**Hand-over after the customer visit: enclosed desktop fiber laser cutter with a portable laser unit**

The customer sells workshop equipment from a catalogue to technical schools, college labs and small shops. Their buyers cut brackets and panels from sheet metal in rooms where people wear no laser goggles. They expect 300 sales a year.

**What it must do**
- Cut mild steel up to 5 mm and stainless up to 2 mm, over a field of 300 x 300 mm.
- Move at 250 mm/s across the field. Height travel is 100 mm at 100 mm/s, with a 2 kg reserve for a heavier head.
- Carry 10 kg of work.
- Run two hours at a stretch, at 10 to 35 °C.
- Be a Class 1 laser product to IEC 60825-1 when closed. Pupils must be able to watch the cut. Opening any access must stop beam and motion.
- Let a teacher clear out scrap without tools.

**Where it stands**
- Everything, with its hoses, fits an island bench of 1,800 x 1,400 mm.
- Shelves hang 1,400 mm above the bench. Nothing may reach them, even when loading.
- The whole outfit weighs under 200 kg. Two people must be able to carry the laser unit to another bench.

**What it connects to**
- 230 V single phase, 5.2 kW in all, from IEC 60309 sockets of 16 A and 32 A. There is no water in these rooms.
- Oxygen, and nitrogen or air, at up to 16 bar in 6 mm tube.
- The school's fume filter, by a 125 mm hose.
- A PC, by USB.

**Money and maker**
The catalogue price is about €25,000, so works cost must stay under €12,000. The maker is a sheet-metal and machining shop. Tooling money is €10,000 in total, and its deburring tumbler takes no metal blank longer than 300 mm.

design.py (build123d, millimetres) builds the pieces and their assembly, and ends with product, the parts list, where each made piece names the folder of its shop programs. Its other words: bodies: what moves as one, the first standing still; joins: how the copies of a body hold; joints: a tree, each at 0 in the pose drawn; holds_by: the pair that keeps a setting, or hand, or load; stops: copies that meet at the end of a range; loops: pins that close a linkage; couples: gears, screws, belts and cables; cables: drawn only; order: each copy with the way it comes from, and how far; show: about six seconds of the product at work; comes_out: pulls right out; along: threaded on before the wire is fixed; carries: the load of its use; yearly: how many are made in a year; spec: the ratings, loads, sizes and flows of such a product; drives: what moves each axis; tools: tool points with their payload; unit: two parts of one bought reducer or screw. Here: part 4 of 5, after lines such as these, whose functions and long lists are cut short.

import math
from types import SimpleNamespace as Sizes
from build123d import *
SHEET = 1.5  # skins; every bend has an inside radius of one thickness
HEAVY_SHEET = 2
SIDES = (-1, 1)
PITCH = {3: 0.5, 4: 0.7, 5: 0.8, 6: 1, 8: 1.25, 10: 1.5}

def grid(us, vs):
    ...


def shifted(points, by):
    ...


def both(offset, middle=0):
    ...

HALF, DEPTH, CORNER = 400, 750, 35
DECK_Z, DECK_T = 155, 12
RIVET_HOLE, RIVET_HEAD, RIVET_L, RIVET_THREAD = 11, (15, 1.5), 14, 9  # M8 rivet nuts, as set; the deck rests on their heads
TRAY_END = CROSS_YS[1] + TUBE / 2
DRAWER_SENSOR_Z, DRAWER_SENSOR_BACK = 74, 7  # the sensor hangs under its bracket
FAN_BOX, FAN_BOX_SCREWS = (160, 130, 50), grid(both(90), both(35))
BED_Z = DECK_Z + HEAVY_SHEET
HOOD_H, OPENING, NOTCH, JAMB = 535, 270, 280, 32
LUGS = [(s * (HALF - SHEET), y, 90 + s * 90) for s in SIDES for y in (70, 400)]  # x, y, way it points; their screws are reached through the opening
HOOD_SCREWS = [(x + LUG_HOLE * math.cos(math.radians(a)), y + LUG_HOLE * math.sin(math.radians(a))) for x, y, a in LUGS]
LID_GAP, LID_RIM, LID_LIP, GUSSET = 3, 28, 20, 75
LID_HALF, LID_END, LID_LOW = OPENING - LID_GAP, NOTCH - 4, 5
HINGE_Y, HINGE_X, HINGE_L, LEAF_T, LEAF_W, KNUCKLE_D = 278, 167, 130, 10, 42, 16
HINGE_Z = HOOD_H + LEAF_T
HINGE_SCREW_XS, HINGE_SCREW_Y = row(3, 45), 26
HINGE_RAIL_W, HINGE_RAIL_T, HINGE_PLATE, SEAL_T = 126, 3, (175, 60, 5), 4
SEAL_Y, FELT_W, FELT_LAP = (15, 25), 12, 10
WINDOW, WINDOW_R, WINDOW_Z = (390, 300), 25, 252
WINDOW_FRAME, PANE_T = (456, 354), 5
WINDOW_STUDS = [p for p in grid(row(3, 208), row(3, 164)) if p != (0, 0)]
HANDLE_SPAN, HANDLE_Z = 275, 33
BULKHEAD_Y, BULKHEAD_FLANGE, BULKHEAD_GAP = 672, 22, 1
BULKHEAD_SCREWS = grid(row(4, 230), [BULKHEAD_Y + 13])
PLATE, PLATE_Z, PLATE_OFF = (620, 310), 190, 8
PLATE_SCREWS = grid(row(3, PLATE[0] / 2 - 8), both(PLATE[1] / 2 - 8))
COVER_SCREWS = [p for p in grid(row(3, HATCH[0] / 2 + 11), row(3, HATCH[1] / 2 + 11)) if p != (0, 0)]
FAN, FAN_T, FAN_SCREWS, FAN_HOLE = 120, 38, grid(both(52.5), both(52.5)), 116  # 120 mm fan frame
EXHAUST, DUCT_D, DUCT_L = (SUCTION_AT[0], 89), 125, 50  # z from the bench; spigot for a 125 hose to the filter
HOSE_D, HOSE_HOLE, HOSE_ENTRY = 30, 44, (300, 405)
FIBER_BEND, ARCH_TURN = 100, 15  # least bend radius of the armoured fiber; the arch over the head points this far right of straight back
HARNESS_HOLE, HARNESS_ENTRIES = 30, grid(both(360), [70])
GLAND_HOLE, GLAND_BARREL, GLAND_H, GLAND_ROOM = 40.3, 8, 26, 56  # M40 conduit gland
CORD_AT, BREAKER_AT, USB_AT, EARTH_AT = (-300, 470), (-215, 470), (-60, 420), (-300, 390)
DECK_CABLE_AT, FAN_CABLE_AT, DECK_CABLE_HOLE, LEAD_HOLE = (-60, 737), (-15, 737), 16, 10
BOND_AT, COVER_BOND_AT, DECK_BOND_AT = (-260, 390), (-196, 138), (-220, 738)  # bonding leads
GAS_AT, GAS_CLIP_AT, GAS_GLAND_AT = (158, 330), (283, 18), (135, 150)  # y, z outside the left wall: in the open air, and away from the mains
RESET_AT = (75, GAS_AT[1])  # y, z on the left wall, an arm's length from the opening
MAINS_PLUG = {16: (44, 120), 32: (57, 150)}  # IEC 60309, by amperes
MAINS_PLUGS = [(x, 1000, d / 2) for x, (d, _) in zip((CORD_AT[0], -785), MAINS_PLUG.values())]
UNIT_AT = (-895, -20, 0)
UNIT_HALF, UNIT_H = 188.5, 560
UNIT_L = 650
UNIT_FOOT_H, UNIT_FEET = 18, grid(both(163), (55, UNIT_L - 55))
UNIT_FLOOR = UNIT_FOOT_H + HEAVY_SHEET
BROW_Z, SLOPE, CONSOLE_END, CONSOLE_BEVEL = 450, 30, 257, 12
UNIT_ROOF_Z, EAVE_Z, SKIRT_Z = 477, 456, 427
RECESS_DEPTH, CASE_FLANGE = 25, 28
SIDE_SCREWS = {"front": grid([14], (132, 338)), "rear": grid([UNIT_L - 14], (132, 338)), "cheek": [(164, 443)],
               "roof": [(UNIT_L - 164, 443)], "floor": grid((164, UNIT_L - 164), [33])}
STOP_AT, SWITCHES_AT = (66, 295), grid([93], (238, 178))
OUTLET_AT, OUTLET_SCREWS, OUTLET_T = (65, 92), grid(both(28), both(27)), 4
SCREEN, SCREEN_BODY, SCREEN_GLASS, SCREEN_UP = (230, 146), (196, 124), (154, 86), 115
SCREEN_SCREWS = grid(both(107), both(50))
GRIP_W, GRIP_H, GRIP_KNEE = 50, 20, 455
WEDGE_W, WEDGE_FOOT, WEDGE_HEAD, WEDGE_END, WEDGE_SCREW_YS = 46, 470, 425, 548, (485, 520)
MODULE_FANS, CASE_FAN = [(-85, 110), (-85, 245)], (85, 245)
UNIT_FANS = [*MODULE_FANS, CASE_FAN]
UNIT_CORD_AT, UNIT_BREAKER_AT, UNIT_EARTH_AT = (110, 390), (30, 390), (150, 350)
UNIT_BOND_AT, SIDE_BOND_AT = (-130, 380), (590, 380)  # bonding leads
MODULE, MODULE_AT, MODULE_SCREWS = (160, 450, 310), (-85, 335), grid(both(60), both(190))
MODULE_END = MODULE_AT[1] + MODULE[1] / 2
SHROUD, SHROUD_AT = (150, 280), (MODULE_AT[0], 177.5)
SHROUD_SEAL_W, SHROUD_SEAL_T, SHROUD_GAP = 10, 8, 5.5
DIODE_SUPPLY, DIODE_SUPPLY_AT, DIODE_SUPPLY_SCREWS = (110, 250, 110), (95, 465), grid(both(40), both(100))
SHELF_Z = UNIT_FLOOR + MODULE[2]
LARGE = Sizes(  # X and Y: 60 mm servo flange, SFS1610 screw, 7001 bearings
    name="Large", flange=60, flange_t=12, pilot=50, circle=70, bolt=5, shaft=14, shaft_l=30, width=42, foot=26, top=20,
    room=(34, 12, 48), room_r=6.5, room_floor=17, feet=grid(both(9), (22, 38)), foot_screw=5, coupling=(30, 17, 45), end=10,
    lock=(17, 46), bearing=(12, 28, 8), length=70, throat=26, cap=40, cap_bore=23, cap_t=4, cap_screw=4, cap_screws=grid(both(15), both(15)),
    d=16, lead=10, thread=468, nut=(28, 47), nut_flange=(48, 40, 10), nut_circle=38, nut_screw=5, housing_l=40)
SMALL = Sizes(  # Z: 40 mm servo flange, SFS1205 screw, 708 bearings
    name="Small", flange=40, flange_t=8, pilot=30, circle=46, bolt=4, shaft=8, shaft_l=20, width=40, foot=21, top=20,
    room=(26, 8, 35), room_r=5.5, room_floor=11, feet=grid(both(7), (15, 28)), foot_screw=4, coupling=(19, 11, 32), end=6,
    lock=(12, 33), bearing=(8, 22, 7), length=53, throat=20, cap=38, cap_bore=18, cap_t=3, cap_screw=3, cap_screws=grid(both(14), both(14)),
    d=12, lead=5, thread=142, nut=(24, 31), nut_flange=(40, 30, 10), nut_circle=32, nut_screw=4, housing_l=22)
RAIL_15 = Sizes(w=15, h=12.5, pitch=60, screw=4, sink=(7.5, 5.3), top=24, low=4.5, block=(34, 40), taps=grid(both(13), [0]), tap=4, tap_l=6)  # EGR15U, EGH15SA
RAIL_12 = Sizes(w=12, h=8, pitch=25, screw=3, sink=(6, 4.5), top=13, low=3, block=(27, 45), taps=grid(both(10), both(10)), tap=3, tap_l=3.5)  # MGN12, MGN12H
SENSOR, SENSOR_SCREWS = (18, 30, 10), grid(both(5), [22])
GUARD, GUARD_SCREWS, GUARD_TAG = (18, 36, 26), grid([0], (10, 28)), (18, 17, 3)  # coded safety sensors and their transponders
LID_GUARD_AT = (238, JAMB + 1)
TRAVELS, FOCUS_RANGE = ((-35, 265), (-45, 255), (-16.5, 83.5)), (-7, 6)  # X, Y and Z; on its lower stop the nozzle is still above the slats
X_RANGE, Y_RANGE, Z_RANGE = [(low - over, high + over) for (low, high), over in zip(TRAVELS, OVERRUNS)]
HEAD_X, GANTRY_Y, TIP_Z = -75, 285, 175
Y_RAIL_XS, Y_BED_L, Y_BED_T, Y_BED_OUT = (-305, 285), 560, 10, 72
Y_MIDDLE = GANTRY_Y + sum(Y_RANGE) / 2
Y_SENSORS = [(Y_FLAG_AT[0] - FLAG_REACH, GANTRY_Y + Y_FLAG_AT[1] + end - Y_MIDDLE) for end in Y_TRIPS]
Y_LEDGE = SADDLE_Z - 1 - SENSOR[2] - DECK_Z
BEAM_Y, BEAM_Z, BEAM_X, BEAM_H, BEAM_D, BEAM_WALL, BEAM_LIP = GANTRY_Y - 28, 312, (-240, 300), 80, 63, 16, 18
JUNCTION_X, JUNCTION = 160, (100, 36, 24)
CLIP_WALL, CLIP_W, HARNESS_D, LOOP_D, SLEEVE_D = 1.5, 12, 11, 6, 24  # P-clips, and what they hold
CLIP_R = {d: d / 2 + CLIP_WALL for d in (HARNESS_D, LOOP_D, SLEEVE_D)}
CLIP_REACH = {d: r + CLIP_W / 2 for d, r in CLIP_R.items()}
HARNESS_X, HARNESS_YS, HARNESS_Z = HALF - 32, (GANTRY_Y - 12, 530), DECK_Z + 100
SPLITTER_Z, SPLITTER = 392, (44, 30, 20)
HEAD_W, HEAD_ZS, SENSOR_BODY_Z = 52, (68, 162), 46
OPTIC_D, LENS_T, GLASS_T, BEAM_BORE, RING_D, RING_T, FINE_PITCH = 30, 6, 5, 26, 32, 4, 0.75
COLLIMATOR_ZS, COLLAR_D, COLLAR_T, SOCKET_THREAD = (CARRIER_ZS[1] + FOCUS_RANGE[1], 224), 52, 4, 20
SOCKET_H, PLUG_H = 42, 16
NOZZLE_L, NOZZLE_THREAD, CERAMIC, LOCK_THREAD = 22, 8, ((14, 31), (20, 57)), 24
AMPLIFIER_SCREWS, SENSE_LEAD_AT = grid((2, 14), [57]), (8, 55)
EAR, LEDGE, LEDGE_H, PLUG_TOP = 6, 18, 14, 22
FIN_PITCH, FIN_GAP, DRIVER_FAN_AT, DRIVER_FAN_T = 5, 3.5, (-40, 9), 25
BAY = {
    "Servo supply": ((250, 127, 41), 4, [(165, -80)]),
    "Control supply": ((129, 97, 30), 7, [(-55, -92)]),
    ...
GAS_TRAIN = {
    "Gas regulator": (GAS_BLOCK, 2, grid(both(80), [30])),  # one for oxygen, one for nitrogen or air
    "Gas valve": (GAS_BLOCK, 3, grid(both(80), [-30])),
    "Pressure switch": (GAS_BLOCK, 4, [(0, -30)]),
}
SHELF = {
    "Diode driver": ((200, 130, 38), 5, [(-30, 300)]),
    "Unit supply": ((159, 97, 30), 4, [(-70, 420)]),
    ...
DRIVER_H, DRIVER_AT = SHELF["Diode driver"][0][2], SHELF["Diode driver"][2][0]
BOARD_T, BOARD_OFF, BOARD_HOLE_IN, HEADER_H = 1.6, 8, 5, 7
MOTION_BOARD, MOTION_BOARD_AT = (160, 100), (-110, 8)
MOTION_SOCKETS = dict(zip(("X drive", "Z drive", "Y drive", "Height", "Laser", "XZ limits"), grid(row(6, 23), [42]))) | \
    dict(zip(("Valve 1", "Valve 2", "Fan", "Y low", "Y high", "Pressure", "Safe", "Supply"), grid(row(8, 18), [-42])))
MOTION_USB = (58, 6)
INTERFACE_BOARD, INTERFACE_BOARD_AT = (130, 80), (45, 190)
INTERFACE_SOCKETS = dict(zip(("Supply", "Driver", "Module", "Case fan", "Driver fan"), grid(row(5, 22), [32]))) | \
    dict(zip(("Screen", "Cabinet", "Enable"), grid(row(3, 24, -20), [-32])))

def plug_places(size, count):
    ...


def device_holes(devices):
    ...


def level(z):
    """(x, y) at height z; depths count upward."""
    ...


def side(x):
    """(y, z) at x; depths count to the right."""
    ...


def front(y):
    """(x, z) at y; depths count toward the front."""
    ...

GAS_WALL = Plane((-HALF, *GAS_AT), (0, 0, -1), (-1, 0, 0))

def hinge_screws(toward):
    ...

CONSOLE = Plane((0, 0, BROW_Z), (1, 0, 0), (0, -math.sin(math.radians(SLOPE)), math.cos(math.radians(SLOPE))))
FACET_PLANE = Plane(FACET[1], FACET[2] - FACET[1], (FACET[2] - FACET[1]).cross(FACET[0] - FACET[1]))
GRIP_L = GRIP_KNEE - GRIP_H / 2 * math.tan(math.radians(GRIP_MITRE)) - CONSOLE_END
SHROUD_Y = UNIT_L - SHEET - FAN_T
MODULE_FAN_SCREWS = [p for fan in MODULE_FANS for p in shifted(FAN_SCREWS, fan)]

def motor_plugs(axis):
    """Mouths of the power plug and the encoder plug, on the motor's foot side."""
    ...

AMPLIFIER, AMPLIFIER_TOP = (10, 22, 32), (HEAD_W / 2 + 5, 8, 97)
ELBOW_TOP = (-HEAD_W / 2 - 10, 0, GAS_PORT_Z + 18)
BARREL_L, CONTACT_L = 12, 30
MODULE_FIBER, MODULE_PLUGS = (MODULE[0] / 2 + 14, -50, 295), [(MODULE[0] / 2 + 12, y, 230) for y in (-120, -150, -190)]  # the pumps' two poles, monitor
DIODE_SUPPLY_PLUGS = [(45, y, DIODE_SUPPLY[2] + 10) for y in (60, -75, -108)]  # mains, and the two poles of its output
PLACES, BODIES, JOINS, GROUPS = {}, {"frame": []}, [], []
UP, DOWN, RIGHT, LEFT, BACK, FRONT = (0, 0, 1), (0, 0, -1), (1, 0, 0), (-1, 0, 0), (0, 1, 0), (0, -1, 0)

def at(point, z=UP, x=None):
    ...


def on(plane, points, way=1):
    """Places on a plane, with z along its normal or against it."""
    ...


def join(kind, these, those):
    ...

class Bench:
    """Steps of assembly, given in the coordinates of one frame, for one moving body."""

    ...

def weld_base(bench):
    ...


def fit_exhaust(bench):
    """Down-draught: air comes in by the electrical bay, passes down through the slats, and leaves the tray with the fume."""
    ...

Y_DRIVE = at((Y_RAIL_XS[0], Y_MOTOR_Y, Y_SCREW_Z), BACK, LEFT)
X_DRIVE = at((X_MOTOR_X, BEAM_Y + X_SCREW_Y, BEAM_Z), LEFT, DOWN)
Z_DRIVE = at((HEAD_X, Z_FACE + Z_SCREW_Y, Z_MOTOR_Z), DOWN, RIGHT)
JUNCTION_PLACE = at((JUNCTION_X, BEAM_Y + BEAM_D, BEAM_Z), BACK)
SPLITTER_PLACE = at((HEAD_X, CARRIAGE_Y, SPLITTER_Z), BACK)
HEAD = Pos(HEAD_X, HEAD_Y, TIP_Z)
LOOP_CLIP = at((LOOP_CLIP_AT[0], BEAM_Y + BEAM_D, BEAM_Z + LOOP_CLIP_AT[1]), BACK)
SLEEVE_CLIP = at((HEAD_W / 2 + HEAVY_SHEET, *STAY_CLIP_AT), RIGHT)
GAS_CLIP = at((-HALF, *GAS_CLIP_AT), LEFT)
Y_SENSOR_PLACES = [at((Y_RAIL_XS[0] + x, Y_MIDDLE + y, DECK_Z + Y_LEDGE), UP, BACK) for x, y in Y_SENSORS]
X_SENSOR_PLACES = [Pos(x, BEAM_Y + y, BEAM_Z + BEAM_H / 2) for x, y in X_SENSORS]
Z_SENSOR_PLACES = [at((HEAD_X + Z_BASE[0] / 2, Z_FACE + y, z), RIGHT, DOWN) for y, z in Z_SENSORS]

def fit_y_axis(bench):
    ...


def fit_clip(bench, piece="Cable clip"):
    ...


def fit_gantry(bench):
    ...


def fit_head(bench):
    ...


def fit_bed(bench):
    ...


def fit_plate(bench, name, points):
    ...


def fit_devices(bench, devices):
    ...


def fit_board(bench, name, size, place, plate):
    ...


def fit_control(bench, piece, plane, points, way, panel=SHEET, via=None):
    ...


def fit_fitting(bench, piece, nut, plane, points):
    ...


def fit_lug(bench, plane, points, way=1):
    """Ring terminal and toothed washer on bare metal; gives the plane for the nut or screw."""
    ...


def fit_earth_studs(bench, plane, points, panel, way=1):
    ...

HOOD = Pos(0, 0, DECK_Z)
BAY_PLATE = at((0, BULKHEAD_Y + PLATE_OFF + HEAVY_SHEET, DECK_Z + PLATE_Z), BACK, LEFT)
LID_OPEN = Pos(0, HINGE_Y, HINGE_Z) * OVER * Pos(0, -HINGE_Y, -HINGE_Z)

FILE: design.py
def fit_bulkhead(bench):
    bay, face = bench.aside(HOOD), front(BULKHEAD_Y)
    bulkhead = bay.put("Bulkhead", Pos(0, BULKHEAD_Y, 0))
    bay.put("Standoff M4", on(face, shifted(PLATE_SCREWS, (0, PLATE_Z)), -1), FRONT, press=bulkhead)
    bay.seat("Hose grommet", face, [HOSE_ENTRY], snap=bulkhead)
    bay.seat("Harness grommet", face, HARNESS_ENTRIES, snap=bulkhead)
    bench.screws("Button", 5, 10, fit_lug(bench, level(DECK_Z), [DECK_BOND_AT]), [DECK_BOND_AT])
    bench.fit("bulkhead", bay)
    bench.screws("Button", 5, 10, level(DECK_Z + SHEET), BULKHEAD_SCREWS)

def fit_bay(bench):
    """The plate is wired on the bench, and goes in through the hatch once the hood is on."""
    plate, closed, rear = bench.aside(BAY_PLATE), bench.of(HOOD), front(DEPTH)
    fit_board(plate, "Motion board", MOTION_BOARD, MOTION_BOARD_AT, fit_plate(plate, "Electrical plate", device_holes(BAY)))
    fit_devices(plate, BAY)
    bench.fit("electrical plate", plate, BACK, 120)
    closed.screws("Button", 4, 8, front(BULKHEAD_Y + PLATE_OFF + HEAVY_SHEET), shifted(PLATE_SCREWS, (0, PLATE_Z)), -1, via=(0, 80, 0))
    cover = closed.aside()
    fit_earth_studs(cover, rear.offset(-SHEET), shifted([COVER_BOND_AT], (0, PLATE_Z)), cover.seat("Rear cover", rear, [(0, PLATE_Z)], -1))
    closed.fit("rear cover", cover, BACK)
    closed.screws("Button", 4, 8, rear.offset(-SHEET), shifted(COVER_SCREWS, (0, PLATE_Z)), -1)


def fit_lid(bench):
    lid, inside = bench.aside(LID_OPEN, "lid"), front(SHEET)
    skin = lid.put("Lid skin")
    studs = shifted(WINDOW_STUDS, (0, WINDOW_Z))
    for name, way, turn in (("Lid cheek right", RIGHT, 0), ("Lid cheek left", LEFT, 180)):
        cheek = lid.put(name, way=way, weld=skin)
        lid.put("Hinge plate", Pos(0, 0, HOOD_H - SHEET - HINGE_PLATE[2] / 2) * Rot(0, turn, 0), DOWN, weld=skin + cheek)
    lid.put("Stud M5x12", on(front(0), studs, -1), FRONT, press=skin)
    lid.seat("Pane", inside, [(0, WINDOW_Z)], -1, 60)
    lid.seat("Window frame", inside.offset(-PANE_T), [(0, WINDOW_Z)], -1, 60)
    lid.seat("Dome nut M5", inside.offset(-PANE_T - SHEET), studs, -1)
    lid.seat("Lid handle", front(0), [(0, HANDLE_Z)])
    bolts = grid(both(HANDLE_SPAN / 2), [HANDLE_Z])
    lid.seat("Washer M6", inside, bolts, -1)
    lid.screws("Cap", 6, 12, inside.offset(-1.6), bolts, -1)
    lip_z = LID_LOW + LID_LIP / 2 + SHEET
    lid.seat("Lid pad", front(LID_RIM), grid(both(LID_HALF - LID_LIP / 2 - 0.5), [lip_z]), -1, glue=skin)
    lid.seat("Safety tag", front(LID_RIM), [(LID_GUARD_AT[0], lip_z)], -1, glue=skin)
    lid.seat("Lid seal", level(LID_LOW), [(0, sum(SEAL_Y) / 2)], -1, glue=skin)
    hinges = [Pos(s * HINGE_X, HINGE_Y, HINGE_Z) for s in SIDES]
    for hinge in hinges:
        bench.step(bench.copies("Hinge base", hinge) + bench.of(body="lid").copies("Hinge wing", hinge))
    bench.screws("Button", 5, 12, level(HOOD_H - SHEET - HINGE_RAIL_T), hinge_screws(1), -1)
    bench.fit("lid", lid)
    bench.of(LID_OPEN, "lid").screws("Cap", 5, 14, level(HOOD_H - SHEET - HINGE_PLATE[2]), hinge_screws(-1), -1)


def fit_hood(bench):
    """Its seams and bend reliefs are welded light-tight."""
    hood, rear = bench.aside(HOOD), front(DEPTH)
    roof = hood.put("Roof", Pos(0, 0, HOOD_H))
    rail = hood.put("Hinge rail", Pos(0, 0, HOOD_H - SHEET), DOWN, weld=roof)
    walls = hood.put("Hood side left", way=DOWN, weld=roof + rail) + hood.put("Hood side right", way=DOWN, weld=roof + rail)
    rear_wall = hood.put("Rear wall", Pos(0, DEPTH, 0), BACK, weld=roof + walls)
    hood.put("Lid ledge", Pos(0, 0, HOOD_H - JAMB), DOWN, HOOD_H, weld=roof + rail)
    for k, (x, y, angle) in enumerate(LUGS):
        hood.put("Hood lug", Pos(x, y, 0) * Rot(0, 0, angle), DOWN, weld=[walls[k // 2]])  # spot welds
    hood.seat("Clinch nut M4", rear.offset(SHEET), shifted(COVER_SCREWS, (0, PLATE_Z)), press=rear_wall)
    hood.seat("Clinch nut M4", GAS_WALL.offset(-SHEET), device_holes(GAS_TRAIN), -1, press=walls[:1])
    hood.seat("Clinch nut M4", side(SHEET - HALF), [GAS_CLIP_AT], press=walls[:1])
    for s, panel in zip(SIDES, walls):
        hood.put("Corner seal", Pos(s * (OPENING - SEAL_T / 2), 0, 0), (-s, 0, 0), glue=[panel] + roof)
    fit_earth_studs(hood, rear, [EARTH_AT, BOND_AT], rear_wall)
    fit_fitting(hood, "Cord gland", "Gland nut", rear, [CORD_AT])
    fit_fitting(hood, "USB socket", "Socket nut", rear, [USB_AT])
    fit_control(hood, "Reset button", side(-HALF), [RESET_AT], -1)
    fit_control(hood, "Breaker 10 A", rear, [BREAKER_AT], -1)
    fit_fitting(hood, "Conduit gland", "Gland ring", rear, [HOSE_ENTRY])
    fit_devices(hood.of(GAS_WALL.location), GAS_TRAIN)
    fit_fitting(hood, "Cord gland", "Gland nut", side(-HALF), [GAS_GLAND_AT])  # a three-hole insert keeps it light-tight round the leads
    fit_clip(hood.of(GAS_CLIP), "Lead clip")
    fit_lid(hood)
    bench.fit("hood", hood, UP, HOOD_H + 20)
    for x, y in HOOD_SCREWS:
        bench.put("Button screw M5x10", Pos(x, y, DECK_Z + HEAVY_SHEET), [(0, 0, HOOD_H / 2), (OPENING / 2 - x, 0, 0), (0, -y - JAMB, 0)])


UNIT = Pos(*UNIT_AT)
SHELF_PLATE = Pos(0, 0, SHELF_Z + HEAVY_SHEET)
DRIVER_FAN = Pos(*DRIVER_AT, DRIVER_H) * Pos(*DRIVER_FAN_AT)


def weld_case(unit):
    def with_nuts(piece, where, sides=SIDES, way=UP, **joins):
        """A panel whose nuts for the side covers are pressed in before it is welded."""
        press = unit.aside()
        panel, t = press.put(piece, **joins), HEAVY_SHEET if where == "floor" else SHEET
        for s in sides:
            press.seat("Clinch nut M4", side(s * (UNIT_HALF - t)), SIDE_SCREWS[where], -s, press=panel)
        unit.fit(piece.lower(), press, way)
        return panel

    floor = with_nuts("Unit floor", "floor")
    unit.seat("Clinch nut M6", level(UNIT_FLOOR), UNIT_FEET, press=floor)
    bezel = with_nuts("Unit bezel", "front", weld=floor)
    face = unit.put("Unit front", way=BACK, weld=bezel)
    unit.seat("Clinch nut M4", front(RECESS_DEPTH + SHEET), shifted(OUTLET_SCREWS, OUTLET_AT), -1, press=face)
    unit.put("Unit corner", FACET_PLANE.location, tuple(FACET_PLANE.z_dir), weld=bezel + floor)
    origin, along, out = (Vector(-v.X, v.Y, v.Z) for v in (FACET_PLANE.origin, FACET_PLANE.x_dir, FACET_PLANE.z_dir))
    unit.put("Unit corner", Plane(origin + out * SHEET, along, -out).location, tuple(out), weld=bezel + floor)
    back = with_nuts("Unit rear", "rear", weld=floor)
    fit_earth_studs(unit, front(UNIT_L), [UNIT_EARTH_AT, UNIT_BOND_AT], back)
    roof = with_nuts("Unit roof", "roof", weld=back)
    console = unit.put("Console", weld=bezel + roof)
    with_nuts("Console cheek left", "cheek", [-1], LEFT, weld=console + roof)
    with_nuts("Console cheek right", "cheek", [1], RIGHT, weld=console + roof)
    leg = unit.put("Handle leg", Pos(0, CONSOLE_END + GRIP_L, UNIT_H - GRIP_H / 2) * Rot(-SLOPE, 0, 0), weld=roof)
    unit.put("Handle tube", Pos(0, CONSOLE_END, UNIT_H - GRIP_H / 2), weld=console + leg)


def fit_laser_unit(bench):
    unit, panel, rear, out = bench.aside(UNIT), front(RECESS_DEPTH), front(UNIT_L), 2 * UNIT_HALF
    weld_case(unit)
    unit.seat("Unit foot", level(UNIT_FOOT_H), UNIT_FEET, -1)
    unit.put("Handle wedge", Pos(0, 0, UNIT_ROOF_Z), RIGHT)
    unit.screws("Cap", 4, 10, level(UNIT_ROOF_Z - SHEET), grid([0], WEDGE_SCREW_YS), -1, via=(out, 0, -out))
    screen = unit.of(CONSOLE.location * Pos(0, SCREEN_UP))
    case, glass = screen.copies("Touchscreen"), screen.copies("Touchscreen glass")
    screen.step(case + glass)
    join("glue", glass, case)
    screen.screws("Button", 3, 6, level(-SHEET), SCREEN_SCREWS[:2], -1, via=(-120, 0, -200))
    screen.screws("Button", 3, 6, level(-SHEET), SCREEN_SCREWS[2:], -1, via=(120, 0, -200))
    unit.seat("Stop legend", panel, [STOP_AT])
    fit_control(unit, "Stop button", panel.offset(1), [STOP_AT], 1, SHEET + 1)
    fit_control(unit, "Rotary switch", panel, SWITCHES_AT, 1)
    unit.seat("Outlet plate", panel, [OUTLET_AT])
    unit.screws("Button", 4, 8, panel.offset(OUTLET_T), shifted(OUTLET_SCREWS, OUTLET_AT))
    unit.seat("Conduit gland", panel, [OUTLET_AT], -1)
    unit.seat("Gland ring", panel.offset(OUTLET_T), [OUTLET_AT])
    fit_fitting(unit, "Cord gland", "Gland nut", rear, [UNIT_CORD_AT])
    fit_control(unit, "Breaker 25 A", rear, [UNIT_BREAKER_AT], -1, via=(-out, 0, 0))
    blower = unit.aside()
    shroud = blower.put("Fan shroud")
    blower.seat("Shroud seal", front(MODULE_END + SHROUD_SEAL_T), [SHROUD_AT], glue=shroud)
    blower.put("Cooling fan", on(rear.offset(SHEET), MODULE_FANS), BACK)
    blower.screws("Button", 4, 8, front(SHROUD_Y - SHEET), MODULE_FAN_SCREWS, via=(0, -50, 0))
    unit.fit("blower", blower, [(0, -CASE_FLANGE - 2, 0), (0, 0, 16), (-out, 0, 0)])
    unit.seat("Case fan", rear.offset(SHEET), [CASE_FAN], via=(out, 0, 0))
    unit.screws("Button", 4, 8, rear, [p for fan in UNIT_FANS for p in shifted(FAN_SCREWS, fan)], -1)
    source = unit.aside()
    source.put("Laser module", Pos(*MODULE_AT, UNIT_FLOOR))
    shelf = source.aside(SHELF_PLATE)
    fit_board(shelf, "Interface board", INTERFACE_BOARD, INTERFACE_BOARD_AT, fit_plate(shelf, "Shelf", device_holes(SHELF)))
    fit_devices(shelf, SHELF)
    cooler = shelf.of(DRIVER_FAN)
    cooler.put("Driver fan")
    cooler.put("Fan guard", Pos(0, 0, DRIVER_FAN_T))
    cooler.screws("Button", 4, 35, level(DRIVER_FAN_T + SHEET), FAN_SCREWS)
    source.fit("shelf", shelf)
    source.of(SHELF_PLATE).screws("Button", 5, 10, level(0), shifted(MODULE_SCREWS, MODULE_AT))
    unit.fit("laser source", source, [(0, -3, 0), (0, 0, CASE_FLANGE - 1), (-340, 0, 0)])
    unit.put("Diode supply", Pos(*DIODE_SUPPLY_AT, UNIT_FLOOR), [(0, 0, CASE_FLANGE), (180, 0, 0)])
    unit.screws("Button", 5, 10, level(UNIT_FOOT_H), shifted(MODULE_SCREWS, MODULE_AT) + shifted(DIODE_SUPPLY_SCREWS, DIODE_SUPPLY_AT), -1)
    for s, x in zip(SIDES, (-UNIT_HALF - SHEET, UNIT_HALF)):
        cover = unit.aside()
        fit_earth_studs(cover, side(s * (UNIT_HALF + SHEET)), [SIDE_BOND_AT], cover.put("Unit side", Pos(x, 0, 0)), -s)
        unit.fit(f"{'left' if s < 0 else 'right'} side cover", cover, (s, 0, 0))
        unit.screws("Button", 4, 8, side(s * (UNIT_HALF + SHEET)), [p for places in SIDE_SCREWS.values() for p in places], s)
    bench.fit("laser unit", unit, LEFT, 100)


LINE = Bench()
for station in (weld_base, fit_bed, fit_y_axis, fit_gantry, fit_head, fit_bulkhead, fit_hood, fit_bay, fit_exhaust, fit_laser_unit):
    station(LINE)
for rating, spot in zip(MAINS_PLUG, MAINS_PLUGS):
    LINE.put(f"Mains plug {rating} A", at(spot, BACK), BACK)


# ---------------------------------------------------------------- cables and tubes

CABLES = []
BEND = 3.3  # bend radius, in diameters
MAINS, POWER, SIGNAL, GAS, EARTH = (6, "grey plastic"), (5, "black rubber"), (3.5, "black rubber"), (6, "#e8e8e8 plastic"), (3.5, "#7fb023 plastic")
HEAVY_MAINS, PUMP_CORES = (10, "grey plastic"), [(7, "red plastic"), (7, "black plastic")]  # 2.5 mm2 for 18 A; single cores of 10 mm2 for 38 A
LINE_IN, COIL, MIRROR, LINE_OUT = range(4)  # a contactor's plugs
REGULATOR_OUT, VALVE_IN, VALVE_OUT = 0, 0, 2  # gas ports, alike for both gases; a bottle's hose goes to the regulator's other port
GAS_BRIDGE = 10  # the lower valve's outlet tube stands this much further out, to pass over its lead and its inlet tube
HOSE_BESIDE = (-550, 170, 36)  # where the umbilical passes under the gas train


def cable(kind, *stretches):
    CABLES.append({"d": kind[0], "finish": kind[1], "through": [point for stretch in stretches for point in stretch]})


def fixed(kind, points, body="frame"):
    """A stretch that is tied down on one body: straights between the points, and a bend at each."""
    points = [Vector(*p) for p in points]
    ways = [(b - a).normalized() for a, b in zip(points, points[1:])]
    marks = [(points[0], ways[0])]
    for corner, before, after in zip(points[1:], ways, ways[1:]):
        back = BEND * kind[0] * math.tan(math.radians(before.get_angle(after)) / 2)
        marks += [(corner - before * back, before), (corner + after * back, after)] if back > 0.5 else []
    return free(body, *marks, (points[-1], ways[-1]))


def free(body, *marks):
    return [[body, [round(v, 2) for v in point], [round(v, 4) for v in Vector(*way).normalized()]] for point, way in marks]


def lay(kind, *points, body="frame"):
    cable(kind, fixed(kind, points, body))


def plug(frame, place, layer, top=PLUG_TOP):
    """A plug's mouth, and the point over it where its lead turns into the wiring layer."""
    return [Bench(frame).point((*place, z)) for z in (top, layer)]


def port(frame, devices, name, number, layer, copy=0):
    size, count, places = devices[name]
    return plug(frame, shifted(plug_places(size, count), places[copy])[number], layer)


def gas_port(name, number, copy=0, lift=0):
    return port(HOOD * GAS_WALL.location, GAS_TRAIN, name, number, 46 + lift, copy)


def clip_eye(frame, d):
    return Bench(frame).point((-CLIP_REACH[d], 0, CLIP_R[d]))


def link(kind, a, b, *between, body="frame"):
    """From plug a to plug b; on a plate it runs along and then across, where there is room for the corner."""
    start, step = Vector(*a[-1]), Vector(*b[-1]) - Vector(*a[-1])
    if not between and min(abs(step.X), math.hypot(step.Y, step.Z)) > 2.1 * BEND * kind[0]:
        between = [start + Vector(step.X, 0, 0)]
    lay(kind, *a, *between, *b[::-1], body=body)


def wire_cabinet():
    low, high = 51, 59
    layer_y, ledge_z = BULKHEAD_Y + PLATE_OFF + HEAVY_SHEET + low, DECK_Z + Y_LEDGE + POWER[0] / 2

    def bay(name, number, copy=0, layer=low):
        return port(BAY_PLATE, BAY, name, number, layer, copy)

    def board(name):
        return plug(BAY_PLATE, shifted([MOTION_SOCKETS.get(name, MOTION_USB)], MOTION_BOARD_AT)[0], high, BOARD_OFF + BOARD_T + HEADER_H)

    def contacts(place):
        y, z = DEPTH - SHEET - (BARREL_L + CONTACT_L) / 2, DECK_Z + place[1] - 17
        return [(place[0], y, z), (place[0], y, z - 15), (place[0], layer_y, z - 55)]

    def inlet(place):
        x, z = place[0], DECK_Z + place[1]
        return [(x, DEPTH - BARREL_L, z), (x, layer_y - 18, z), (x, layer_y - 18, z - 32), (x, layer_y, z - 75)]

    def entry(s, dx, dz, y):
        x, z = HARNESS_ENTRIES[s][0] + dx, DECK_Z + HARNESS_ENTRIES[s][1] + dz
        return [(x, y, z), (x, layer_y, z)]

    def ledge(s, inset, start, dx, dz, lift=0):
        """Tied along a Y bed's ledge, inboard of the hood's lugs; on the left it steps over the limit sensors."""
        x, (first, last), over = SIDES[s] * (abs(Y_RAIL_XS[s]) + Y_BED_OUT - inset), [Y_MIDDLE + y for _, y in Y_SENSORS], ledge_z + SENSOR[2] + 4
        steps = [(first - 55, ledge_z), (first - 20, over), (first + 20, over), (first + 55, ledge_z)] if s == 0 and start < first else []
        return [(x, y, z + lift) for y, z in [(start, ledge_z), *steps, (last - 70, ledge_z)]] + entry(s, dx, dz, BULKHEAD_Y - 25)

    def breakout(dx):
        x, z = HOSE_ENTRY[0] + dx, DECK_Z + HOSE_ENTRY[1]
        return [(x, layer_y, z - 8), (x, layer_y, z - 50)]

    # Mains, earth and the two rails
    cord, z = (9, "black rubber"), DECK_Z + CORD_AT[1]
    lay(cord, MAINS_PLUGS[0], (CORD_AT[0], DEPTH + 70, MAINS_PLUGS[0][2]), (CORD_AT[0], DEPTH + 70, z), (CORD_AT[0], BULKHEAD_Y + 14, z),
        (BREAKER_AT[0], BULKHEAD_Y + 14, z), (BREAKER_AT[0], DEPTH - SHEET - CONTACT_L, z))
    link(MAINS, contacts(BREAKER_AT), bay("Mains filter", 0))
    x, z = EARTH_AT[0], DECK_Z + EARTH_AT[1]
    link(EARTH, [(x, DEPTH - 4, z - 5), (x, DEPTH - 4, z - 20), (x, layer_y, z - 60)], bay("Mains filter", 3))
    y, top = DEPTH - 4, DECK_Z + CORD_AT[1] - cord[0] / 2
    lay(EARTH, (x, DEPTH - BARREL_L, top), (x, y - 22, top), (x, y - 22, top - 20), (x, y, top - 55), (x, y, z + 5))  # the cord's earth core
    x, z, (u, v) = BOND_AT[0], DECK_Z + BOND_AT[1], shifted([COVER_BOND_AT], (0, DECK_Z + PLATE_Z))[0]
    lay(EARTH, (x + 5, y, z), (u, y, z), (u, y, v + 5))
    u, v = DECK_BOND_AT
    lay(EARTH, (x, y, z - 5), (x, y, DECK_Z + 40), (x, v, DECK_Z + 2.5), (u - 5, v, DECK_Z + 2.5))
    link(MAINS, bay("Mains filter", 1), bay("Control supply", 3))
    link(MAINS, bay("Mains filter", 2, layer=high), bay("Contactor", LINE_IN, layer=high))
    link(MAINS, bay("Contactor", LINE_OUT), bay("Servo supply", 3))
    for k in range(3):
        link(POWER, bay("Servo supply", k), bay("Servo drive", 0, k))
        link(SIGNAL, board(f"{'XZY'[k]} drive"), bay("Servo drive", 3, k, high))
        link(SIGNAL, bay("Control supply", 4 + k), bay("Servo drive", 4, k))  # logic supply: the axes keep their places through a stop
        link(SIGNAL, bay("Safety relay", 8 + k, layer=high), bay("Servo drive", 5, k, high))  # safe torque off
    link(POWER, bay("Control supply", 0, layer=high), board("Supply"))
    link(SIGNAL, bay("Control supply", 1), bay("Safety relay", 1))
    link(SIGNAL, bay("Control supply", 2), bay("Height controller", 2))
    # Stop circuit
    link(SIGNAL, bay("Safety relay", 7), bay("Contactor", COIL))
    link(SIGNAL, bay("Safety relay", 6, layer=high), bay("Contactor", MIRROR, layer=high))
    link(SIGNAL, bay("Safety relay", 0, layer=high), board("Safe"))
    x, y, z = SHEET + (BARREL_L + CONTACT_L) / 2 - HALF, RESET_AT[0], DECK_Z + RESET_AT[1] - 17
    link(SIGNAL, [(x, y, z), (x, y, ledge_z), *ledge(0, 6, 120, -8, 0)], bay("Safety relay", 5))
    link(POWER, breakout(-9), bay("Safety relay", 2))
    (x, y, z), lane = (LID_GUARD_AT[0], LID_GUARD_AT[1] + GUARD[1], BED_Z + GUARD[2] / 2), ledge(1, 6, 130, -7, 0)
    link(SIGNAL, [(x, y, z), (x, y + 20, z), (lane[0][0], y + 20, ledge_z), *lane], bay("Safety relay", 3))
    (x, y), z = DECK_CABLE_AT, DRAWER_SENSOR_Z - HEAVY_SHEET - GUARD[2] / 2
    link(SIGNAL, [(0, TRAY_END + DRAWER_SENSOR_BACK + GUARD[1], z), (0, 600, z), (x, 660, z), (x, y, z), (x, y, DECK_Z + 15), (x, layer_y, DECK_Z + 30)], bay("Safety relay", 4))
    # Board's other leads
    link(SIGNAL, inlet(USB_AT), board("USB"))
    link(SIGNAL, breakout(3), board("Laser"))
    link(SIGNAL, board("Height"), bay("Height controller", 0, layer=high))
    link(SIGNAL, breakout(-3), bay("Height controller", 1))
    for name, start, step in (("Valve 1", gas_port("Gas valve", 1), 4), ("Valve 2", gas_port("Gas valve", 1, 1), -4), ("Pressure", gas_port("Pressure switch", 1), 0)):
        (x, y, z), gland_z, lane = start[1], DECK_Z + GAS_GLAND_AT[1], ledge(0, 6 + step, GAS_GLAND_AT[0] + step, step, 0, POWER[0])
        link(SIGNAL, [*start, (x, y + 35 + step, z), (x, y + 35 + step, gland_z), (x, lane[0][1], gland_z), (*lane[0][:2], gland_z), *lane], board(name))
    (u, v), x, y, z = FAN_CABLE_AT, EXHAUST[0] - FAN / 2, DEPTH + SHEET + FAN_BOX[2] + FAN_T / 2, EXHAUST[1]
    link(SIGNAL, [(x, y, z), (u, y, z), (u, v, z), (u, v, DECK_Z + 30)], board("Fan"))
    # Y motor and sensors, along the left Y bed
    for k, mouth in enumerate(motor_plugs("Y")):
        (x, y, z), lane, floor_z = Bench(Y_DRIVE).point(mouth), ledge(0, 16 - 5.3 * k, 100, 4 - 6 * k, -6), DECK_Z + 5
        link(POWER, [(x, y, z), (x, y, floor_z), (lane[0][0], y, floor_z), (lane[0][0], 65, floor_z), *lane], bay("Servo drive", 1 + k, 2))
    for k, (place, name) in enumerate(zip(Y_SENSOR_PLACES, ("Y low", "Y high"))):
        x, y, z = Bench(place).point((0, SENSOR[1], SENSOR[2] / 2))
        lane = entry(0, -4, 6, BULKHEAD_Y - 12) if k else ledge(0, 2, y + 75, 2, 6)
        link(SIGNAL, [(x, y, z), (x - 13, y, z), (x - 13, y + 22, z), *lane], board(name))
    # X and Z leads gather in the gantry's harness, whose loop rolls between its two clips
    for number, (drive, lead) in enumerate(grid((0, 1), (1, 2)), 1):
        link(POWER, bay("Harness terminal", number), bay("Servo drive", lead, drive))
    link(SIGNAL, bay("Harness terminal", 5, layer=high), bay("Servo drive", 6, 1, high))  # the Z drive works its motor's brake
    link(SIGNAL, bay("Harness terminal", 6, layer=high), board("XZ limits"))
    harness, x, y, through = (HARNESS_D, "black rubber"), HARNESS_X, layer_y + high - low, entry(1, 3, 0, BULKHEAD_Y - 25)[0]
    box, turn = plug(JUNCTION_PLACE, plug_places(JUNCTION, 7)[6], 62), HARNESS_YS[0] + Y_RANGE[0]
    z, top = (base + CLIP_R[HARNESS_D] for base in (DECK_Z, HARNESS_Z))
    cable(harness, fixed(harness, [*bay("Harness terminal", 0, layer=high), (250, y, 330), (through[0], y, 330), (through[0], y, through[2]),
                                   through, (x, HARNESS_YS[1] + 30, z), (x, HARNESS_YS[1] - CLIP_W, z)]),
          free("gantry", ((x, turn, z), FRONT), ((x, turn - (top - z) / 2, (top + z) / 2), UP), ((x, turn, top), BACK)),
          fixed(harness, [(x, HARNESS_YS[0] - CLIP_W, top), (x, box[1][1], top), (x - 58, box[1][1], top), (x - 113, *box[1][1:]), *box[::-1]], "gantry"))


def wire_gantry():
    def box(number, layer=44):
        return plug(JUNCTION_PLACE, plug_places(JUNCTION, 7)[number], layer)

    def splitter(number):
        return plug(SPLITTER_PLACE, plug_places(SPLITTER, 4)[number], 40)

    def motor(drive, mouth, out):
        return [Bench(drive).point((mouth[0], mouth[1] - step, mouth[2])) for step in (0, out)]

    def sensor(place, out):
        return [Bench(place).point((0, SENSOR[1] + step, SENSOR[2] / 2)) for step in (0, out)]

    for k in range(2):
        link(POWER, box(5 - k, 42 + 7 * k), motor(X_DRIVE, motor_plugs("X")[k], 44 + 7 * k), body="gantry")
        link(SIGNAL, sensor(X_SENSOR_PLACES[k], 75), box(2 + k), body="gantry")
        link(SIGNAL, motor(Z_DRIVE, motor_plugs("Z")[k], 39), splitter(1 - k), body="carriage")
        x, y, z = Bench(Z_SENSOR_PLACES[k]).point((-SENSOR[0] / 2, SENSOR[1] - 4 - 10 * (1 - k), SENSOR[2] / 2))
        top = splitter(3)[1]
        link(SIGNAL, [(x, y, z), (x, y, z + 6), *[(x + 11, y, z + 40), (x + 11, y, top[2])][k:]], splitter(3), (x + 11, *top[1:]), body="carriage")
    # The carriage's loop is 265 long from its clip to its screw-locked plug; the far end of the travel takes 230
    loop, start, end = (LOOP_D, "black rubber"), box(0, 46), splitter(2)[0]
    (x, y, z), low = clip_eye(LOOP_CLIP, LOOP_D), BEAM_Z - 25
    cable(loop, fixed(loop, [*start, (x, start[1][1], low), (x, y, low), (x, y, z + CLIP_W / 2)], "gantry"),
          free("carriage", ((HEAD_X, y + 40, end[2] + 4), (-0.6, -0.5, 0.6)), (end, FRONT)))


def pipe_gas():
    """Each gas passes its own regulator and valve to the pressure switch. From there one tube runs in the umbilical to the head, without a joint."""
    for k, lift in enumerate((0, GAS_BRIDGE)):
        link(GAS, gas_port("Gas regulator", REGULATOR_OUT, k), gas_port("Gas valve", VALVE_IN, k))
        link(GAS, gas_port("Gas valve", VALVE_OUT, k, lift), gas_port("Pressure switch", 3 * k, lift=lift))
    (x, y, z), start = clip_eye(HOOD * GAS_CLIP, LOOP_D), gas_port("Pressure switch", 2)
    out, _, high = start[1]
    lay(GAS, *start, (out, y, high), (x, y, high - 90), (x, y, z - 50), HOSE_BESIDE)


def wire_head():
    """The umbilical, and the fiber, gas tube and height signal that fan out of it over the head.
    Its 840 from bulkhead to plug hang free and swing round the chamber, which keeps the fiber's bend radius over the whole travel."""
    head, (x, z), rise = Bench(HEAD), HOSE_ENTRY, COLLIMATOR_ZS[1] + SOCKET_H + PLUG_H

    def arch(degrees):
        bend = Bench(HEAD * Rot(0, 0, -ARCH_TURN) * Pos(0, FIBER_BEND, rise + TRAVELS[2][1]) * Rot(-degrees, 0, 0))
        return bend.point((0, -FIBER_BEND, 0)), bend.vector(DOWN)

    root, outlet = [Bench(UNIT).point((OUTLET_AT[0], RECESS_DEPTH + y, OUTLET_AT[1])) for y in (GLAND_H, -OUTLET_T)]
    lying, z, fork = HOSE_D / 2, DECK_Z + z, arch(35)
    cable((HOSE_D, "black rubber"),
          free("frame", (root, FRONT), (outlet, FRONT), ((-765, -56, 85), (1, -0.1, -0.17)), ((-610, -12, 56), (0.6, 0.8, -0.15)), (HOSE_BESIDE, (0.15, 1, -0.1)),
               ((-520, 860, lying), (0.1, 1, 0)), ((-330, 1170, lying), RIGHT), ((40, 1090, 110), (0.75, -0.3, 0.6)), ((215, 960, 440), (0.35, -0.35, 0.85)),
               ((x, DEPTH + 30, z), FRONT), ((x, BULKHEAD_Y - 15, z), FRONT)),
          free("carriage", arch(110), arch(85), arch(60), fork))
    cable((8, "steel"), free("carriage", fork, arch(8)), free("head", (head.point((0, 0, rise)), DOWN)))
    eye = Vector(clip_eye(HEAD * SLEEVE_CLIP, SLEEVE_D))
    right, left = eye - (0, 0, CLIP_W), head.point((-26, 0, 222))
    cable((SLEEVE_D, "black rubber"), free("carriage", (head.point((24, 90, 457)), (0, -0.7, -0.7))), free("head", (eye + (0, 0, 70), DOWN), (right, DOWN)))
    tie = [((10, 96, 479), (0.5, -0.8, 0)), ((36, 68, 458), (0.3, 0.1, -1)), ((42, 100, 428), (0, 0.3, -1)), ((33, 66, 394), (-0.4, -0.8, -0.3))]
    cable((3, "white plastic"), free("carriage", *[(head.point(p), way) for p, way in tie]))  # spiral band round the two hoses
    contact = math.sqrt((CERAMIC[1][0] / 2) ** 2 - SENSE_LEAD_AT[0] ** 2)
    lay((1.5, "white plastic"), *[head.point((x, *SENSE_LEAD_AT)) for x in (contact, HEAD_W / 2)], body="head")  # ceramic ring to amplifier
    cable(SIGNAL, free("head", (right, DOWN), (head.point(AMPLIFIER_TOP), DOWN)))
    cable((13, "black rubber"), free("carriage", (fork[0], (-0.25, -0.3, -0.9))), free("head", (left, DOWN)))
    cable(GAS, free("head", (left, DOWN), (head.point((-32, 0, 160)), DOWN), (head.point(ELBOW_TOP), DOWN)))

def wire_laser_unit():
    frame, unit, low, high, top = UNIT * SHELF_PLATE, Bench(UNIT), 56, 72, 84

    def local(*points):
        return [unit.point(p) for p in points]

    def shelf(name, number, layer=low, copy=0):
        return port(frame, SHELF, name, number, layer, copy)

    def board(name):
        return plug(frame, shifted([INTERFACE_SOCKETS[name]], INTERFACE_BOARD_AT)[0], high, BOARD_OFF + BOARD_T + HEADER_H)

    def riser(place, start, y, layer):
        """Straight back from the front panel, then up ahead of the shelf."""
        return local((place[0], start, place[1]), (place[0], y, place[1]), (place[0], y, SHELF_Z + HEAVY_SHEET + layer))

    def beside(point, x, layer):
        """Out to the right, then up beside the shelf."""
        return local(point, (x, *point[1:]), (x, point[1], SHELF_Z + HEAVY_SHEET + layer))

    cord, (x, z), behind = (11, "black rubber"), UNIT_CORD_AT, RECESS_DEPTH + SHEET + CONTACT_L
    lay(cord, MAINS_PLUGS[1], *local((x, UNIT_L + 75, MAINS_PLUGS[1][2]), (x, UNIT_L + 75, z), (x, UNIT_L - 70, z), (UNIT_BREAKER_AT[0], UNIT_L - 70, z),
                                    (UNIT_BREAKER_AT[0], UNIT_L - SHEET - CONTACT_L, z)))
    (x, z), y = UNIT_BREAKER_AT, UNIT_L - SHEET - (BARREL_L + CONTACT_L) / 2
    link(HEAVY_MAINS, local((x - 15, y, z), (x - 50, y, z), (x - 50, y - 60, z)), shelf("Mains filter", 0))
    x, z = UNIT_EARTH_AT
    link(EARTH, local((x, UNIT_L - 4, z + 5), (x, UNIT_L - 4, SHELF_Z + 70), (x, UNIT_L - 90, SHELF_Z + 70)), shelf("Mains filter", 3))
    (u, v), y = UNIT_CORD_AT, UNIT_L - 4
    lay(EARTH, *local((u, UNIT_L - BARREL_L, v - 4), (u, y - 22, v - 4), (u, y - 22, z), (x - 12, y, z), (x - 5, y, z)))  # the cord's earth core
    (x, z), (u, v) = UNIT_BOND_AT, SIDE_BOND_AT
    for wall_x in both(UNIT_HALF - 3):
        lay(EARTH, *local((x, y, z + 5), (x, y, z + 35), (x, u, z + 35), (wall_x, u, z + 35), (wall_x, u, v + 5)))
    main, enable = SWITCHES_AT
    for dx, y, lane, end in ((10, 94, 112, shelf("Mains filter", 2, high)), (0, 105, 15, shelf("Contactor", LINE_IN, top)), (-10, 94, 2, shelf("Fuse terminal", 1, top))):
        start, lane = riser(shifted([main], (dx, 0))[0], behind, y, end[1][2] - SHELF_Z - HEAVY_SHEET), UNIT_AT[0] + lane
        link(HEAVY_MAINS, start, end, (lane, start[-1][1] + 90, end[1][2]), (lane, end[1][1] - 60, end[1][2]))
    link(MAINS, shelf("Fuse terminal", 0), shelf("Unit supply", 3))
    link(HEAVY_MAINS, shelf("Contactor", LINE_OUT, top), shelf("Contactor", LINE_IN, top, 1))
    inlet, *outlets = [[(*shifted([p[:2]], DIODE_SUPPLY_AT)[0], z) for z in (UNIT_FLOOR + p[2], SHELF_Z + HEAVY_SHEET + layer)]
                       for p, layer in zip(DIODE_SUPPLY_PLUGS, (top, low, low))]
    link(HEAVY_MAINS, local(*inlet), shelf("Contactor", LINE_OUT, top, 1))
    *pumps, monitor = [(MODULE_AT[0] + x, MODULE_AT[1] + y, UNIT_FLOOR + z) for x, y, z in MODULE_PLUGS]
    for k, core in enumerate(PUMP_CORES):
        lay(core, *shelf("Diode driver", 3 + k), *local(*outlets[k])[::-1])
        link(core, beside(pumps[k], 140, low), shelf("Diode driver", 2 - k))
    link(SIGNAL, beside(monitor, 140, high), board("Module"))
    link(POWER, shelf("Unit supply", 0, high), board("Supply"))
    link(SIGNAL, shelf("Diode driver", 0, high), board("Driver"))
    link(SIGNAL, riser(enable, behind, 110, high), board("Enable"))
    back = [tuple(CONSOLE.from_local_coords((0, SCREEN_UP, z))) for z in (-28, -80)]
    link(SIGNAL, local(*back), board("Screen"))
    y = UNIT_L - FAN_T + 2
    for k, (x, z) in enumerate(MODULE_FANS):
        link(SIGNAL, beside((x + FAN / 2, y, z + 45), 4 - 6 * k, high + 4 * k), shelf("Unit supply", 1 + k, high + 4 * k))
    link(SIGNAL, beside((CASE_FAN[0] + FAN / 2, y, CASE_FAN[1] + 45), 165, high), board("Case fan"))
    link(SIGNAL, [Bench(frame * DRIVER_FAN).point((FAN / 2 + out, -FAN / 4, DRIVER_FAN_T - 1)) for out in (0, 20)], board("Driver fan"))
    # Into the umbilical: control lead, both contactors' coils and mirror contacts, stop button and fiber
    x, z = OUTLET_AT
    mouth = RECESS_DEPTH + GLAND_H
    link(SIGNAL, riser((x - 8, z + 4), mouth, 75, high), board("Cabinet"))
    for k, (copy, number) in enumerate(grid(range(2), (COIL, MIRROR))):
        link(SIGNAL, riser((x - 4 + 4 * k, z + 4), mouth, 80, low - 8), shelf("Contactor", number, low - 8, copy))
    lay(SIGNAL, *local((x, mouth, z + 9), (x, 70, z + 9), (STOP_AT[0], 70, STOP_AT[1]), (STOP_AT[0], behind, STOP_AT[1])))
    start = (MODULE_AT[0] + MODULE_FIBER[0], MODULE_AT[1] + MODULE_FIBER[1], UNIT_FLOOR + MODULE_FIBER[2])
    far, floor, end = local((start[0] + 4, start[1] + 145, start[2] - 145), (start[0] + 10, start[1], start[2] - 290), (x, mouth, z - 4))
    cable((8, "yellow plastic"), free("frame", (unit.point(start), BACK), (far, DOWN), (floor, FRONT), (end, FRONT)))


for wire in (wire_cabinet, wire_gantry, pipe_gas, wire_head, wire_laser_unit):
    wire()


# ---------------------------------------------------------------- pieces

WHITE, NAVY, BLACK, DARK = "#e4e6e8 paint", "#26264a paint", "#141416 paint", "blackened steel"
BLACK_ANODISED, GREY_ANODISED, CLEAR_ANODISED = "#1b1b1e anodised aluminium", "#55555a anodised aluminium", "anodised aluminium"
DC01, S235, GALVANISED, AL, PROFILE = "steel DC01", "mild steel S235", "galvanised steel DX51D", "aluminium 6061-T6", "aluminium 6063-T6"


def made(material, finish, *names, **more):
    return {name: {"folder": name.lower().replace(" ", "_"), "material": material, "finish": finish, **more} for name in names}


def bought(name, grams, finish, *threads, material=None):
    return {"bought": name, "grams": grams, "finish": finish} | ({"threads": list(threads)} if threads else {}) | ({"material": material} if material else {})


def thread(male, d, start, end, place=(0, 0), pitch=None):
    return {"male": male, "d": d, "pitch": pitch or PITCH[d], "from": [*place, start], "to": [*place, end]}


def taps(d, places, start, end):
    return [thread(False, d, start, end, place) for place in places]


def barrel(d, pitch, length=BARREL_L):
    return thread(True, d, 0, -length, pitch=pitch)


def drive_parts(k, screw, grams, bearing, bearing_grams):
    lock, size = (k.lock[1], k.length - 2 * k.bearing[2]), " x ".join(map(str, k.bearing))
    return {
        f"Ball screw {k.d}": bought(screw, grams[0], "steel", thread(True, k.bearing[0], k.coupling[2], lock[1] + 1, pitch=1), material="steel"),
        f"Ball nut {k.d}": bought(screw, grams[1], "steel", material="steel"),
        f"Outer ring {bearing}": bought(f"angular-contact ball bearing {bearing}, sealed, {size}", bearing_grams[0], "steel", material="steel"),
        f"Inner ring {bearing}": bought(f"angular-contact ball bearing {bearing}, sealed, {size}", bearing_grams[1], "steel", material="steel"),
        f"Lock nut M{k.bearing[0]}": bought(f"precision lock nut M{k.bearing[0]} x 1", grams[2], DARK, thread(False, k.bearing[0], 0, lock[1] - lock[0], pitch=1), material="steel"),
        f"Coupling {k.coupling[0]}": bought(f"bellows coupling with split clamp hubs, bores {k.shaft} and {k.end}", grams[3], "aluminium", material="aluminium")}


MOTORS = {"Y": ("servo motor 48 V 400 W 10 A, 1.27 N m, 3000 rpm, 60 mm flange, 17-bit encoder", 1250, 48),
          "X": ("servo motor 48 V 200 W 6 A, 0.64 N m, 3000 rpm, 60 mm flange, 17-bit encoder", 870, 48),
          "Z": ("servo motor 48 V 100 W 3 A, 0.32 N m, 3000 rpm, 40 mm flange, 17-bit encoder, 24 V spring-applied brake", 620, 12)}
HINGE, TOUCHSCREEN = "adjustable friction torque hinge 130 x 84, set to 13 N m (8 to 16), zinc alloy", "7 inch touchscreen panel 24 V 5 W"
PIECES = {
    **made(S235, BLACK, "Side tube", "Cross tube", "Leg", "Foot plate"),
    **made(DC01, BLACK, "Runner", "Top strip", "Nut bar ledge", "Chute side", "Drawer stop", "Window frame"),
    **made(DC01, WHITE, "Plinth skin", "Plinth back", "Drawer front", "Drawer tray", "Hood side left", "Hood side right", "Roof",
           "Rear wall", "Rear cover", "Hood lug", "Lid ledge", "Bulkhead", "Suction flange", "Fan box", "Exhaust duct", "Duct flange",
           "Unit floor", "Unit bezel", "Unit front", "Unit corner", "Console", "Console cheek left", "Console cheek right", "Unit roof", "Unit rear"),
    **made(S235, WHITE, "Handle tube", "Handle leg", "Outlet plate", "Hinge rail", "Suction duct"),
    **made(S235, NAVY, "Hinge plate"),
    **made(S235, "steel", "Beam plate"),
    **made(DC01, NAVY, "Lid skin", "Lid cheek left", "Lid cheek right", "Unit side"),
    **made(DC01, DARK, "Bed plate", "Slat", "Sensor flag", "Hose stay"),
    **made(S235, DARK, "Clamp nut bar", "Large bearing cap", "Small bearing cap"),
    **made("stainless steel 304", "#5c5c60 steel", "Comb", "Clamp bar", "Clamp heel"),
    **made(GALVANISED, "zinc steel", "Electrical plate", "Shelf", "Harness bracket", "Fan shroud"),
    **made("acrylic", "#7a3404 plastic", "Pane"),
    **made("rubber NBR", "black rubber", "Lid pad"),
    **made("foam", "black foam", "Lid seal", "Shroud seal"),
    **made("felt", "#d4d5d6 felt", "Corner seal"),
    **made("acetal (POM)", "black plastic", "Handle wedge"),
    **made(AL, "#a9abae anodised aluminium", "Deck"),
    **made(PROFILE, GREY_ANODISED, "Y bed", "Beam"),
    **made(PROFILE, BLACK_ANODISED, "Z base"),
    **made(AL, BLACK_ANODISED, "Large drive housing", "Small drive housing", "Tail block", "X nut housing", "Y nut housing", "Z nut housing", "Saddle",
           "Drive saddle", "X stop", "Z stop", "Carriage plate", "Z slide", "Head body", "Sensor body", "Drawer keeper"),
    **made(AL, GREY_ANODISED, "Front pedestal", "Rear pedestal", "Collimator tube"),
    **made(AL, CLEAR_ANODISED, "Left riser", "Right post", "Head mount"),
    **made(AL, "#3f8f22 anodised aluminium", "Glass drawer"),
    **made(AL, "#1f4527 anodised aluminium", "Dial plate", "Focus dial"),
    **made("brass C360", "brass", "Lens carrier"),
    **made("stainless steel 303", "stainless steel", "Ceramic nut"),
    **made("copper", "copper", "Nozzle"),
    **made("FR4", "green plastic", "Motion board", "Interface board"),
    **{name: {"bought": name.replace("Cap screw", "ISO4762").replace("Button screw", "ISO7380"), "finish": "stainless steel"} for name in PLACES if " screw M" in name},
    **{name: {"bought": size} for name, size in {
        "Clinch nut M4": "CLINCH M4", "Clinch nut M6": "CLINCH M6", "Standoff M3": "STANDOFF M3x10", "Standoff M4": "STANDOFF M4x8",
        "Stud M5x12": "STUD M5x12", "Dome nut M5": "DIN1587 M5", "Nut M5": "ISO4032 M5", "Washer M6": "ISO7089 M6", "Dowel 6x16": "ISO2338 6x16",
        "Dowel 3x12": "ISO2338 3x12", "Dowel 2x6": "ISO2338 2x6", "Dial O-ring": "ORING 22x2", "Glass O-ring": "ORING 22x2", "Drawer O-ring": "ORING 16x1.5",
        "Ceramic O-ring": "ORING 10x1.5", "Clinch nut M3": "CLINCH M3", "Stop pad": "FOOT 8x3", "Dowel 6x60": "ISO2338 6x60", "Jack screw": "ISO4026 M5x8"}.items()},
    **drive_parts(LARGE, "ball screw SFS1610 with nut, C5, ends machined", (740, 190, 8, 38), "7001", (14, 7)),
    **drive_parts(SMALL, "ball screw SFS1205 with nut, C5, end machined", (130, 100, 4, 13), "708", (8, 4)),
    **{f"{axis} motor": bought(name, grams, "#15171a paint", material="aluminium") for axis, (name, grams, _) in MOTORS.items()},
    **{f"{axis} motor shaft": bought(name, grams, "steel", material="steel") for axis, (name, _, grams) in MOTORS.items()},
    "Outer ring 6000": {"bought": "BEARING 6000"},
    "Inner ring 6000": {"bought": "BEARING 6000"},
    "Work sheet": bought("mild steel sheet 2 mm, the work being cut", 1150, DARK, material="steel") | {"prop": True},
    "Harness terminal": bought("plug-in terminal module, 7 keyed plugs, 20 A", 80, "green plastic"),
    "Cable splitter": bought("connector distribution box, 4 keyed screw-locked plugs", 35, "black plastic"),
    "Mains plug 16 A": bought("earthed mains plug IEC 60309, 230 V 16 A, on its cord", 110, "blue plastic"),
    "Mains plug 32 A": bought("earthed mains plug IEC 60309, 230 V 32 A, on its cord", 200, "blue plastic"),
    "Y rail": bought("linear guide rail EGR15U x 430", 540, "steel", material="steel"),
    "X rail": bought("linear guide rail EGR15U x 410", 512, "steel", material="steel"),
    "Z rail": bought("linear guide rail MGNR12 x 150", 98, "steel", material="steel"),
    "Guide block 15": bought("linear ball guide block EGH15SA with wipers", 90, "steel", *taps(4, RAIL_15.taps, RAIL_15.top, RAIL_15.top - RAIL_15.tap_l), material="steel"),
    "Guide block 12": bought("linear ball guide block MGN12H with wipers", 54, "steel", *taps(3, RAIL_12.taps, RAIL_12.top, RAIL_12.top - RAIL_12.tap_l), material="steel"),
    "Rivet nut M8": bought("knurled steel rivet nut M8, flat head, grip 0.5 to 3", 6, "zinc steel", thread(False, 8, RIVET_THREAD - RIVET_L, -RIVET_L), material="steel") | {"set": True},
    "Cable clip": bought("nylon P-clip for an 11 mm cable", 2, "black plastic", material="PA6"),
    "Lead clip": bought("nylon P-clip for a 6 mm cable", 1, "black plastic", material="PA6"),
    "Sleeve clip": bought("nylon P-clip for a 24 mm sleeve", 3, "black plastic", material="PA6"),
    "Buffer": bought("rubber buffer 10 x 10 with M4 steel stud", 3, "black rubber", thread(True, 4, 0, -8)),
    "Cabinet foot": bought("machine foot 55 x 30 with M10 steel stud", 110, "black rubber", thread(True, 10, 0, -16)),
    "Unit foot": bought("machine foot 30 x 18 with M6 steel stud", 22, "black rubber", thread(True, 6, 0, -10)),
    "Blanking grommet": bought("blanking grommet 32", 5, "black rubber", material="rubber EPDM"),
    "Hose grommet": bought("grommet 44 / 34", 7, "black rubber", material="rubber EPDM"),
    "Conduit gland": bought("conduit gland M40 with strain relief, for a 30 mm sleeve", 40, "#d8dadc plastic", barrel(40, 1.5, GLAND_BARREL)),
    "Gland ring": bought("gland ring nut M40 x 1.5", 4, "#d8dadc plastic", thread(False, 40, 0, 4, pitch=1.5)),
    "Lead grommet": bought("grommet 10 / 5", 1, "black rubber", material="rubber EPDM"),
    "Harness grommet": bought("grommet 30 / 24", 3, "black rubber", material="rubber EPDM"),
    "Hinge base": bought(HINGE, 350, BLACK, *taps(5, grid(HINGE_SCREW_XS, [HINGE_SCREW_Y]), -LEAF_T, 8 - LEAF_T), material="zinc"),
    "Hinge wing": bought(HINGE, 320, BLACK, *taps(5, grid(HINGE_SCREW_XS, [HINGE_SCREW_Y]), LEAF_T, LEAF_T - 8), material="zinc"),
    "Lid handle": bought("bow handle 12 x 275, aluminium", 100, BLACK_ANODISED, *taps(6, grid(both(HANDLE_SPAN / 2), [0]), 0, 14), material="aluminium"),
    "Limit sensor": bought("flat inductive limit sensor 24 V NPN, 5 mm, with slotted holes", 25, "#3a3a3e plastic"),
    "Safety sensor": bought("coded RFID safety sensor 24 V, two monitored outputs, PL e", 35, "black plastic"),
    "Safety tag": bought("coded transponder, self-adhesive, for mounting on steel", 2, "black plastic"),
    "Junction box": bought("connector distribution box, 7 keyed plugs", 120, "black plastic"),
    "Focusing lens": bought("fused silica lens 30, f 125, coated for 1080 nm", 10, "clear", material="glass"),
    "Collimating lens": bought("fused silica lens 30, f 75, coated for 1080 nm", 10, "clear", material="glass"),
    "Protective glass": bought("fused silica protective window 30 x 5", 8, "clear", material="glass"),
    "Retaining ring": bought("threaded lens ring M32 x 0.75", 3, BLACK_ANODISED, thread(True, RING_D, 0, RING_T, pitch=FINE_PITCH), material="aluminium"),
    "Glass ring": bought("threaded retaining ring M32 x 1", 3, BLACK_ANODISED, thread(True, RING_D, 0, RING_T, pitch=1), material="aluminium"),
    "Ceramic ring": bought("ceramic nozzle holder with M8 x 0.75 insert and sensor contact", 24, "#d9d6cc plastic", thread(False, NOZZLE_THREAD, NOZZLE_L, NOZZLE_L + 10, pitch=FINE_PITCH), material="ceramic"),
    "Fiber socket": bought("QBH fiber socket with twist-lock clamp", 95, "stainless steel", thread(True, SOCKET_THREAD, 0, -8, pitch=1), material="stainless steel"),
    "Fiber plug": bought("QBH plug of the laser's delivery fiber", 60, "stainless steel", material="stainless steel"),
    "Height amplifier": bought("capacitive height preamplifier with SMA plug", 30, "aluminium"),
    "Gas elbow": bought("push-in swivel elbow M5 for 6 mm tube, 20 bar", 9, "nickel", thread(True, 5, 0, -5), material="brass"),
    "Cord gland": bought("cable gland M20 with strain relief", 12, "black plastic", barrel(20, 1.5)),
    "Gland nut": bought("gland lock nut M20 x 1.5", 3, "black plastic", thread(False, 20, 0, 5, pitch=1.5)),
    "USB socket": bought("panel USB-B socket M22 with lead", 30, "black plastic", barrel(22, 1)),
    "Socket nut": bought("panel nut M22 x 1", 3, "black plastic", thread(False, 22, 0, 4, pitch=1)),
    "Earth lug": bought("ring terminal M5 for the earth wire", 0.5, "tin", material="copper"),
    "Toothed washer M5": bought("toothed lock washer 5.3 x 10", 0.3, "zinc steel", material="steel"),
    "Stop button": bought("emergency stop mushroom 40, twist release, 22 mm", 35, "#a3141c plastic", barrel(22, 1)),
    "Stop legend": bought("emergency stop legend disc 56", 3, "#e8d820 plastic"),
    "Rotary switch": bought("rotary cam switch 230 V 25 A, 22 mm mount", 50, "#222222 plastic", barrel(22, 1)),
    "Reset button": bought("reset push button 24 V, 22 mm", 20, "blue plastic", barrel(22, 1)),
    "Breaker 10 A": bought("two-pole mains switch and circuit breaker 230 V 10 A, 22 mm", 30, "black plastic", barrel(22, 1)),
    "Breaker 25 A": bought("two-pole mains switch and circuit breaker 230 V 25 A, 22 mm", 30, "black plastic", barrel(22, 1)),
    "Contact block": bought("two-pole contact block 230 V 25 A with ring nut, 22 mm", 30, "grey plastic", thread(False, 22, 0, BARREL_L, pitch=1)),
    "Exhaust fan": bought("metal high-pressure fan 120 x 38, 24 V 36 W", 420, BLACK),
    "Cooling fan": bought("high-pressure fan 120 x 38 with M4 inserts, 24 V 48 W", 420, "black plastic", *taps(4, FAN_SCREWS, 0, 10), *taps(4, FAN_SCREWS, FAN_T, FAN_T - 10)),
    "Case fan": bought("fan 120 x 38 with M4 inserts, 24 V 18 W", 350, "black plastic", *taps(4, FAN_SCREWS, 0, 10)),
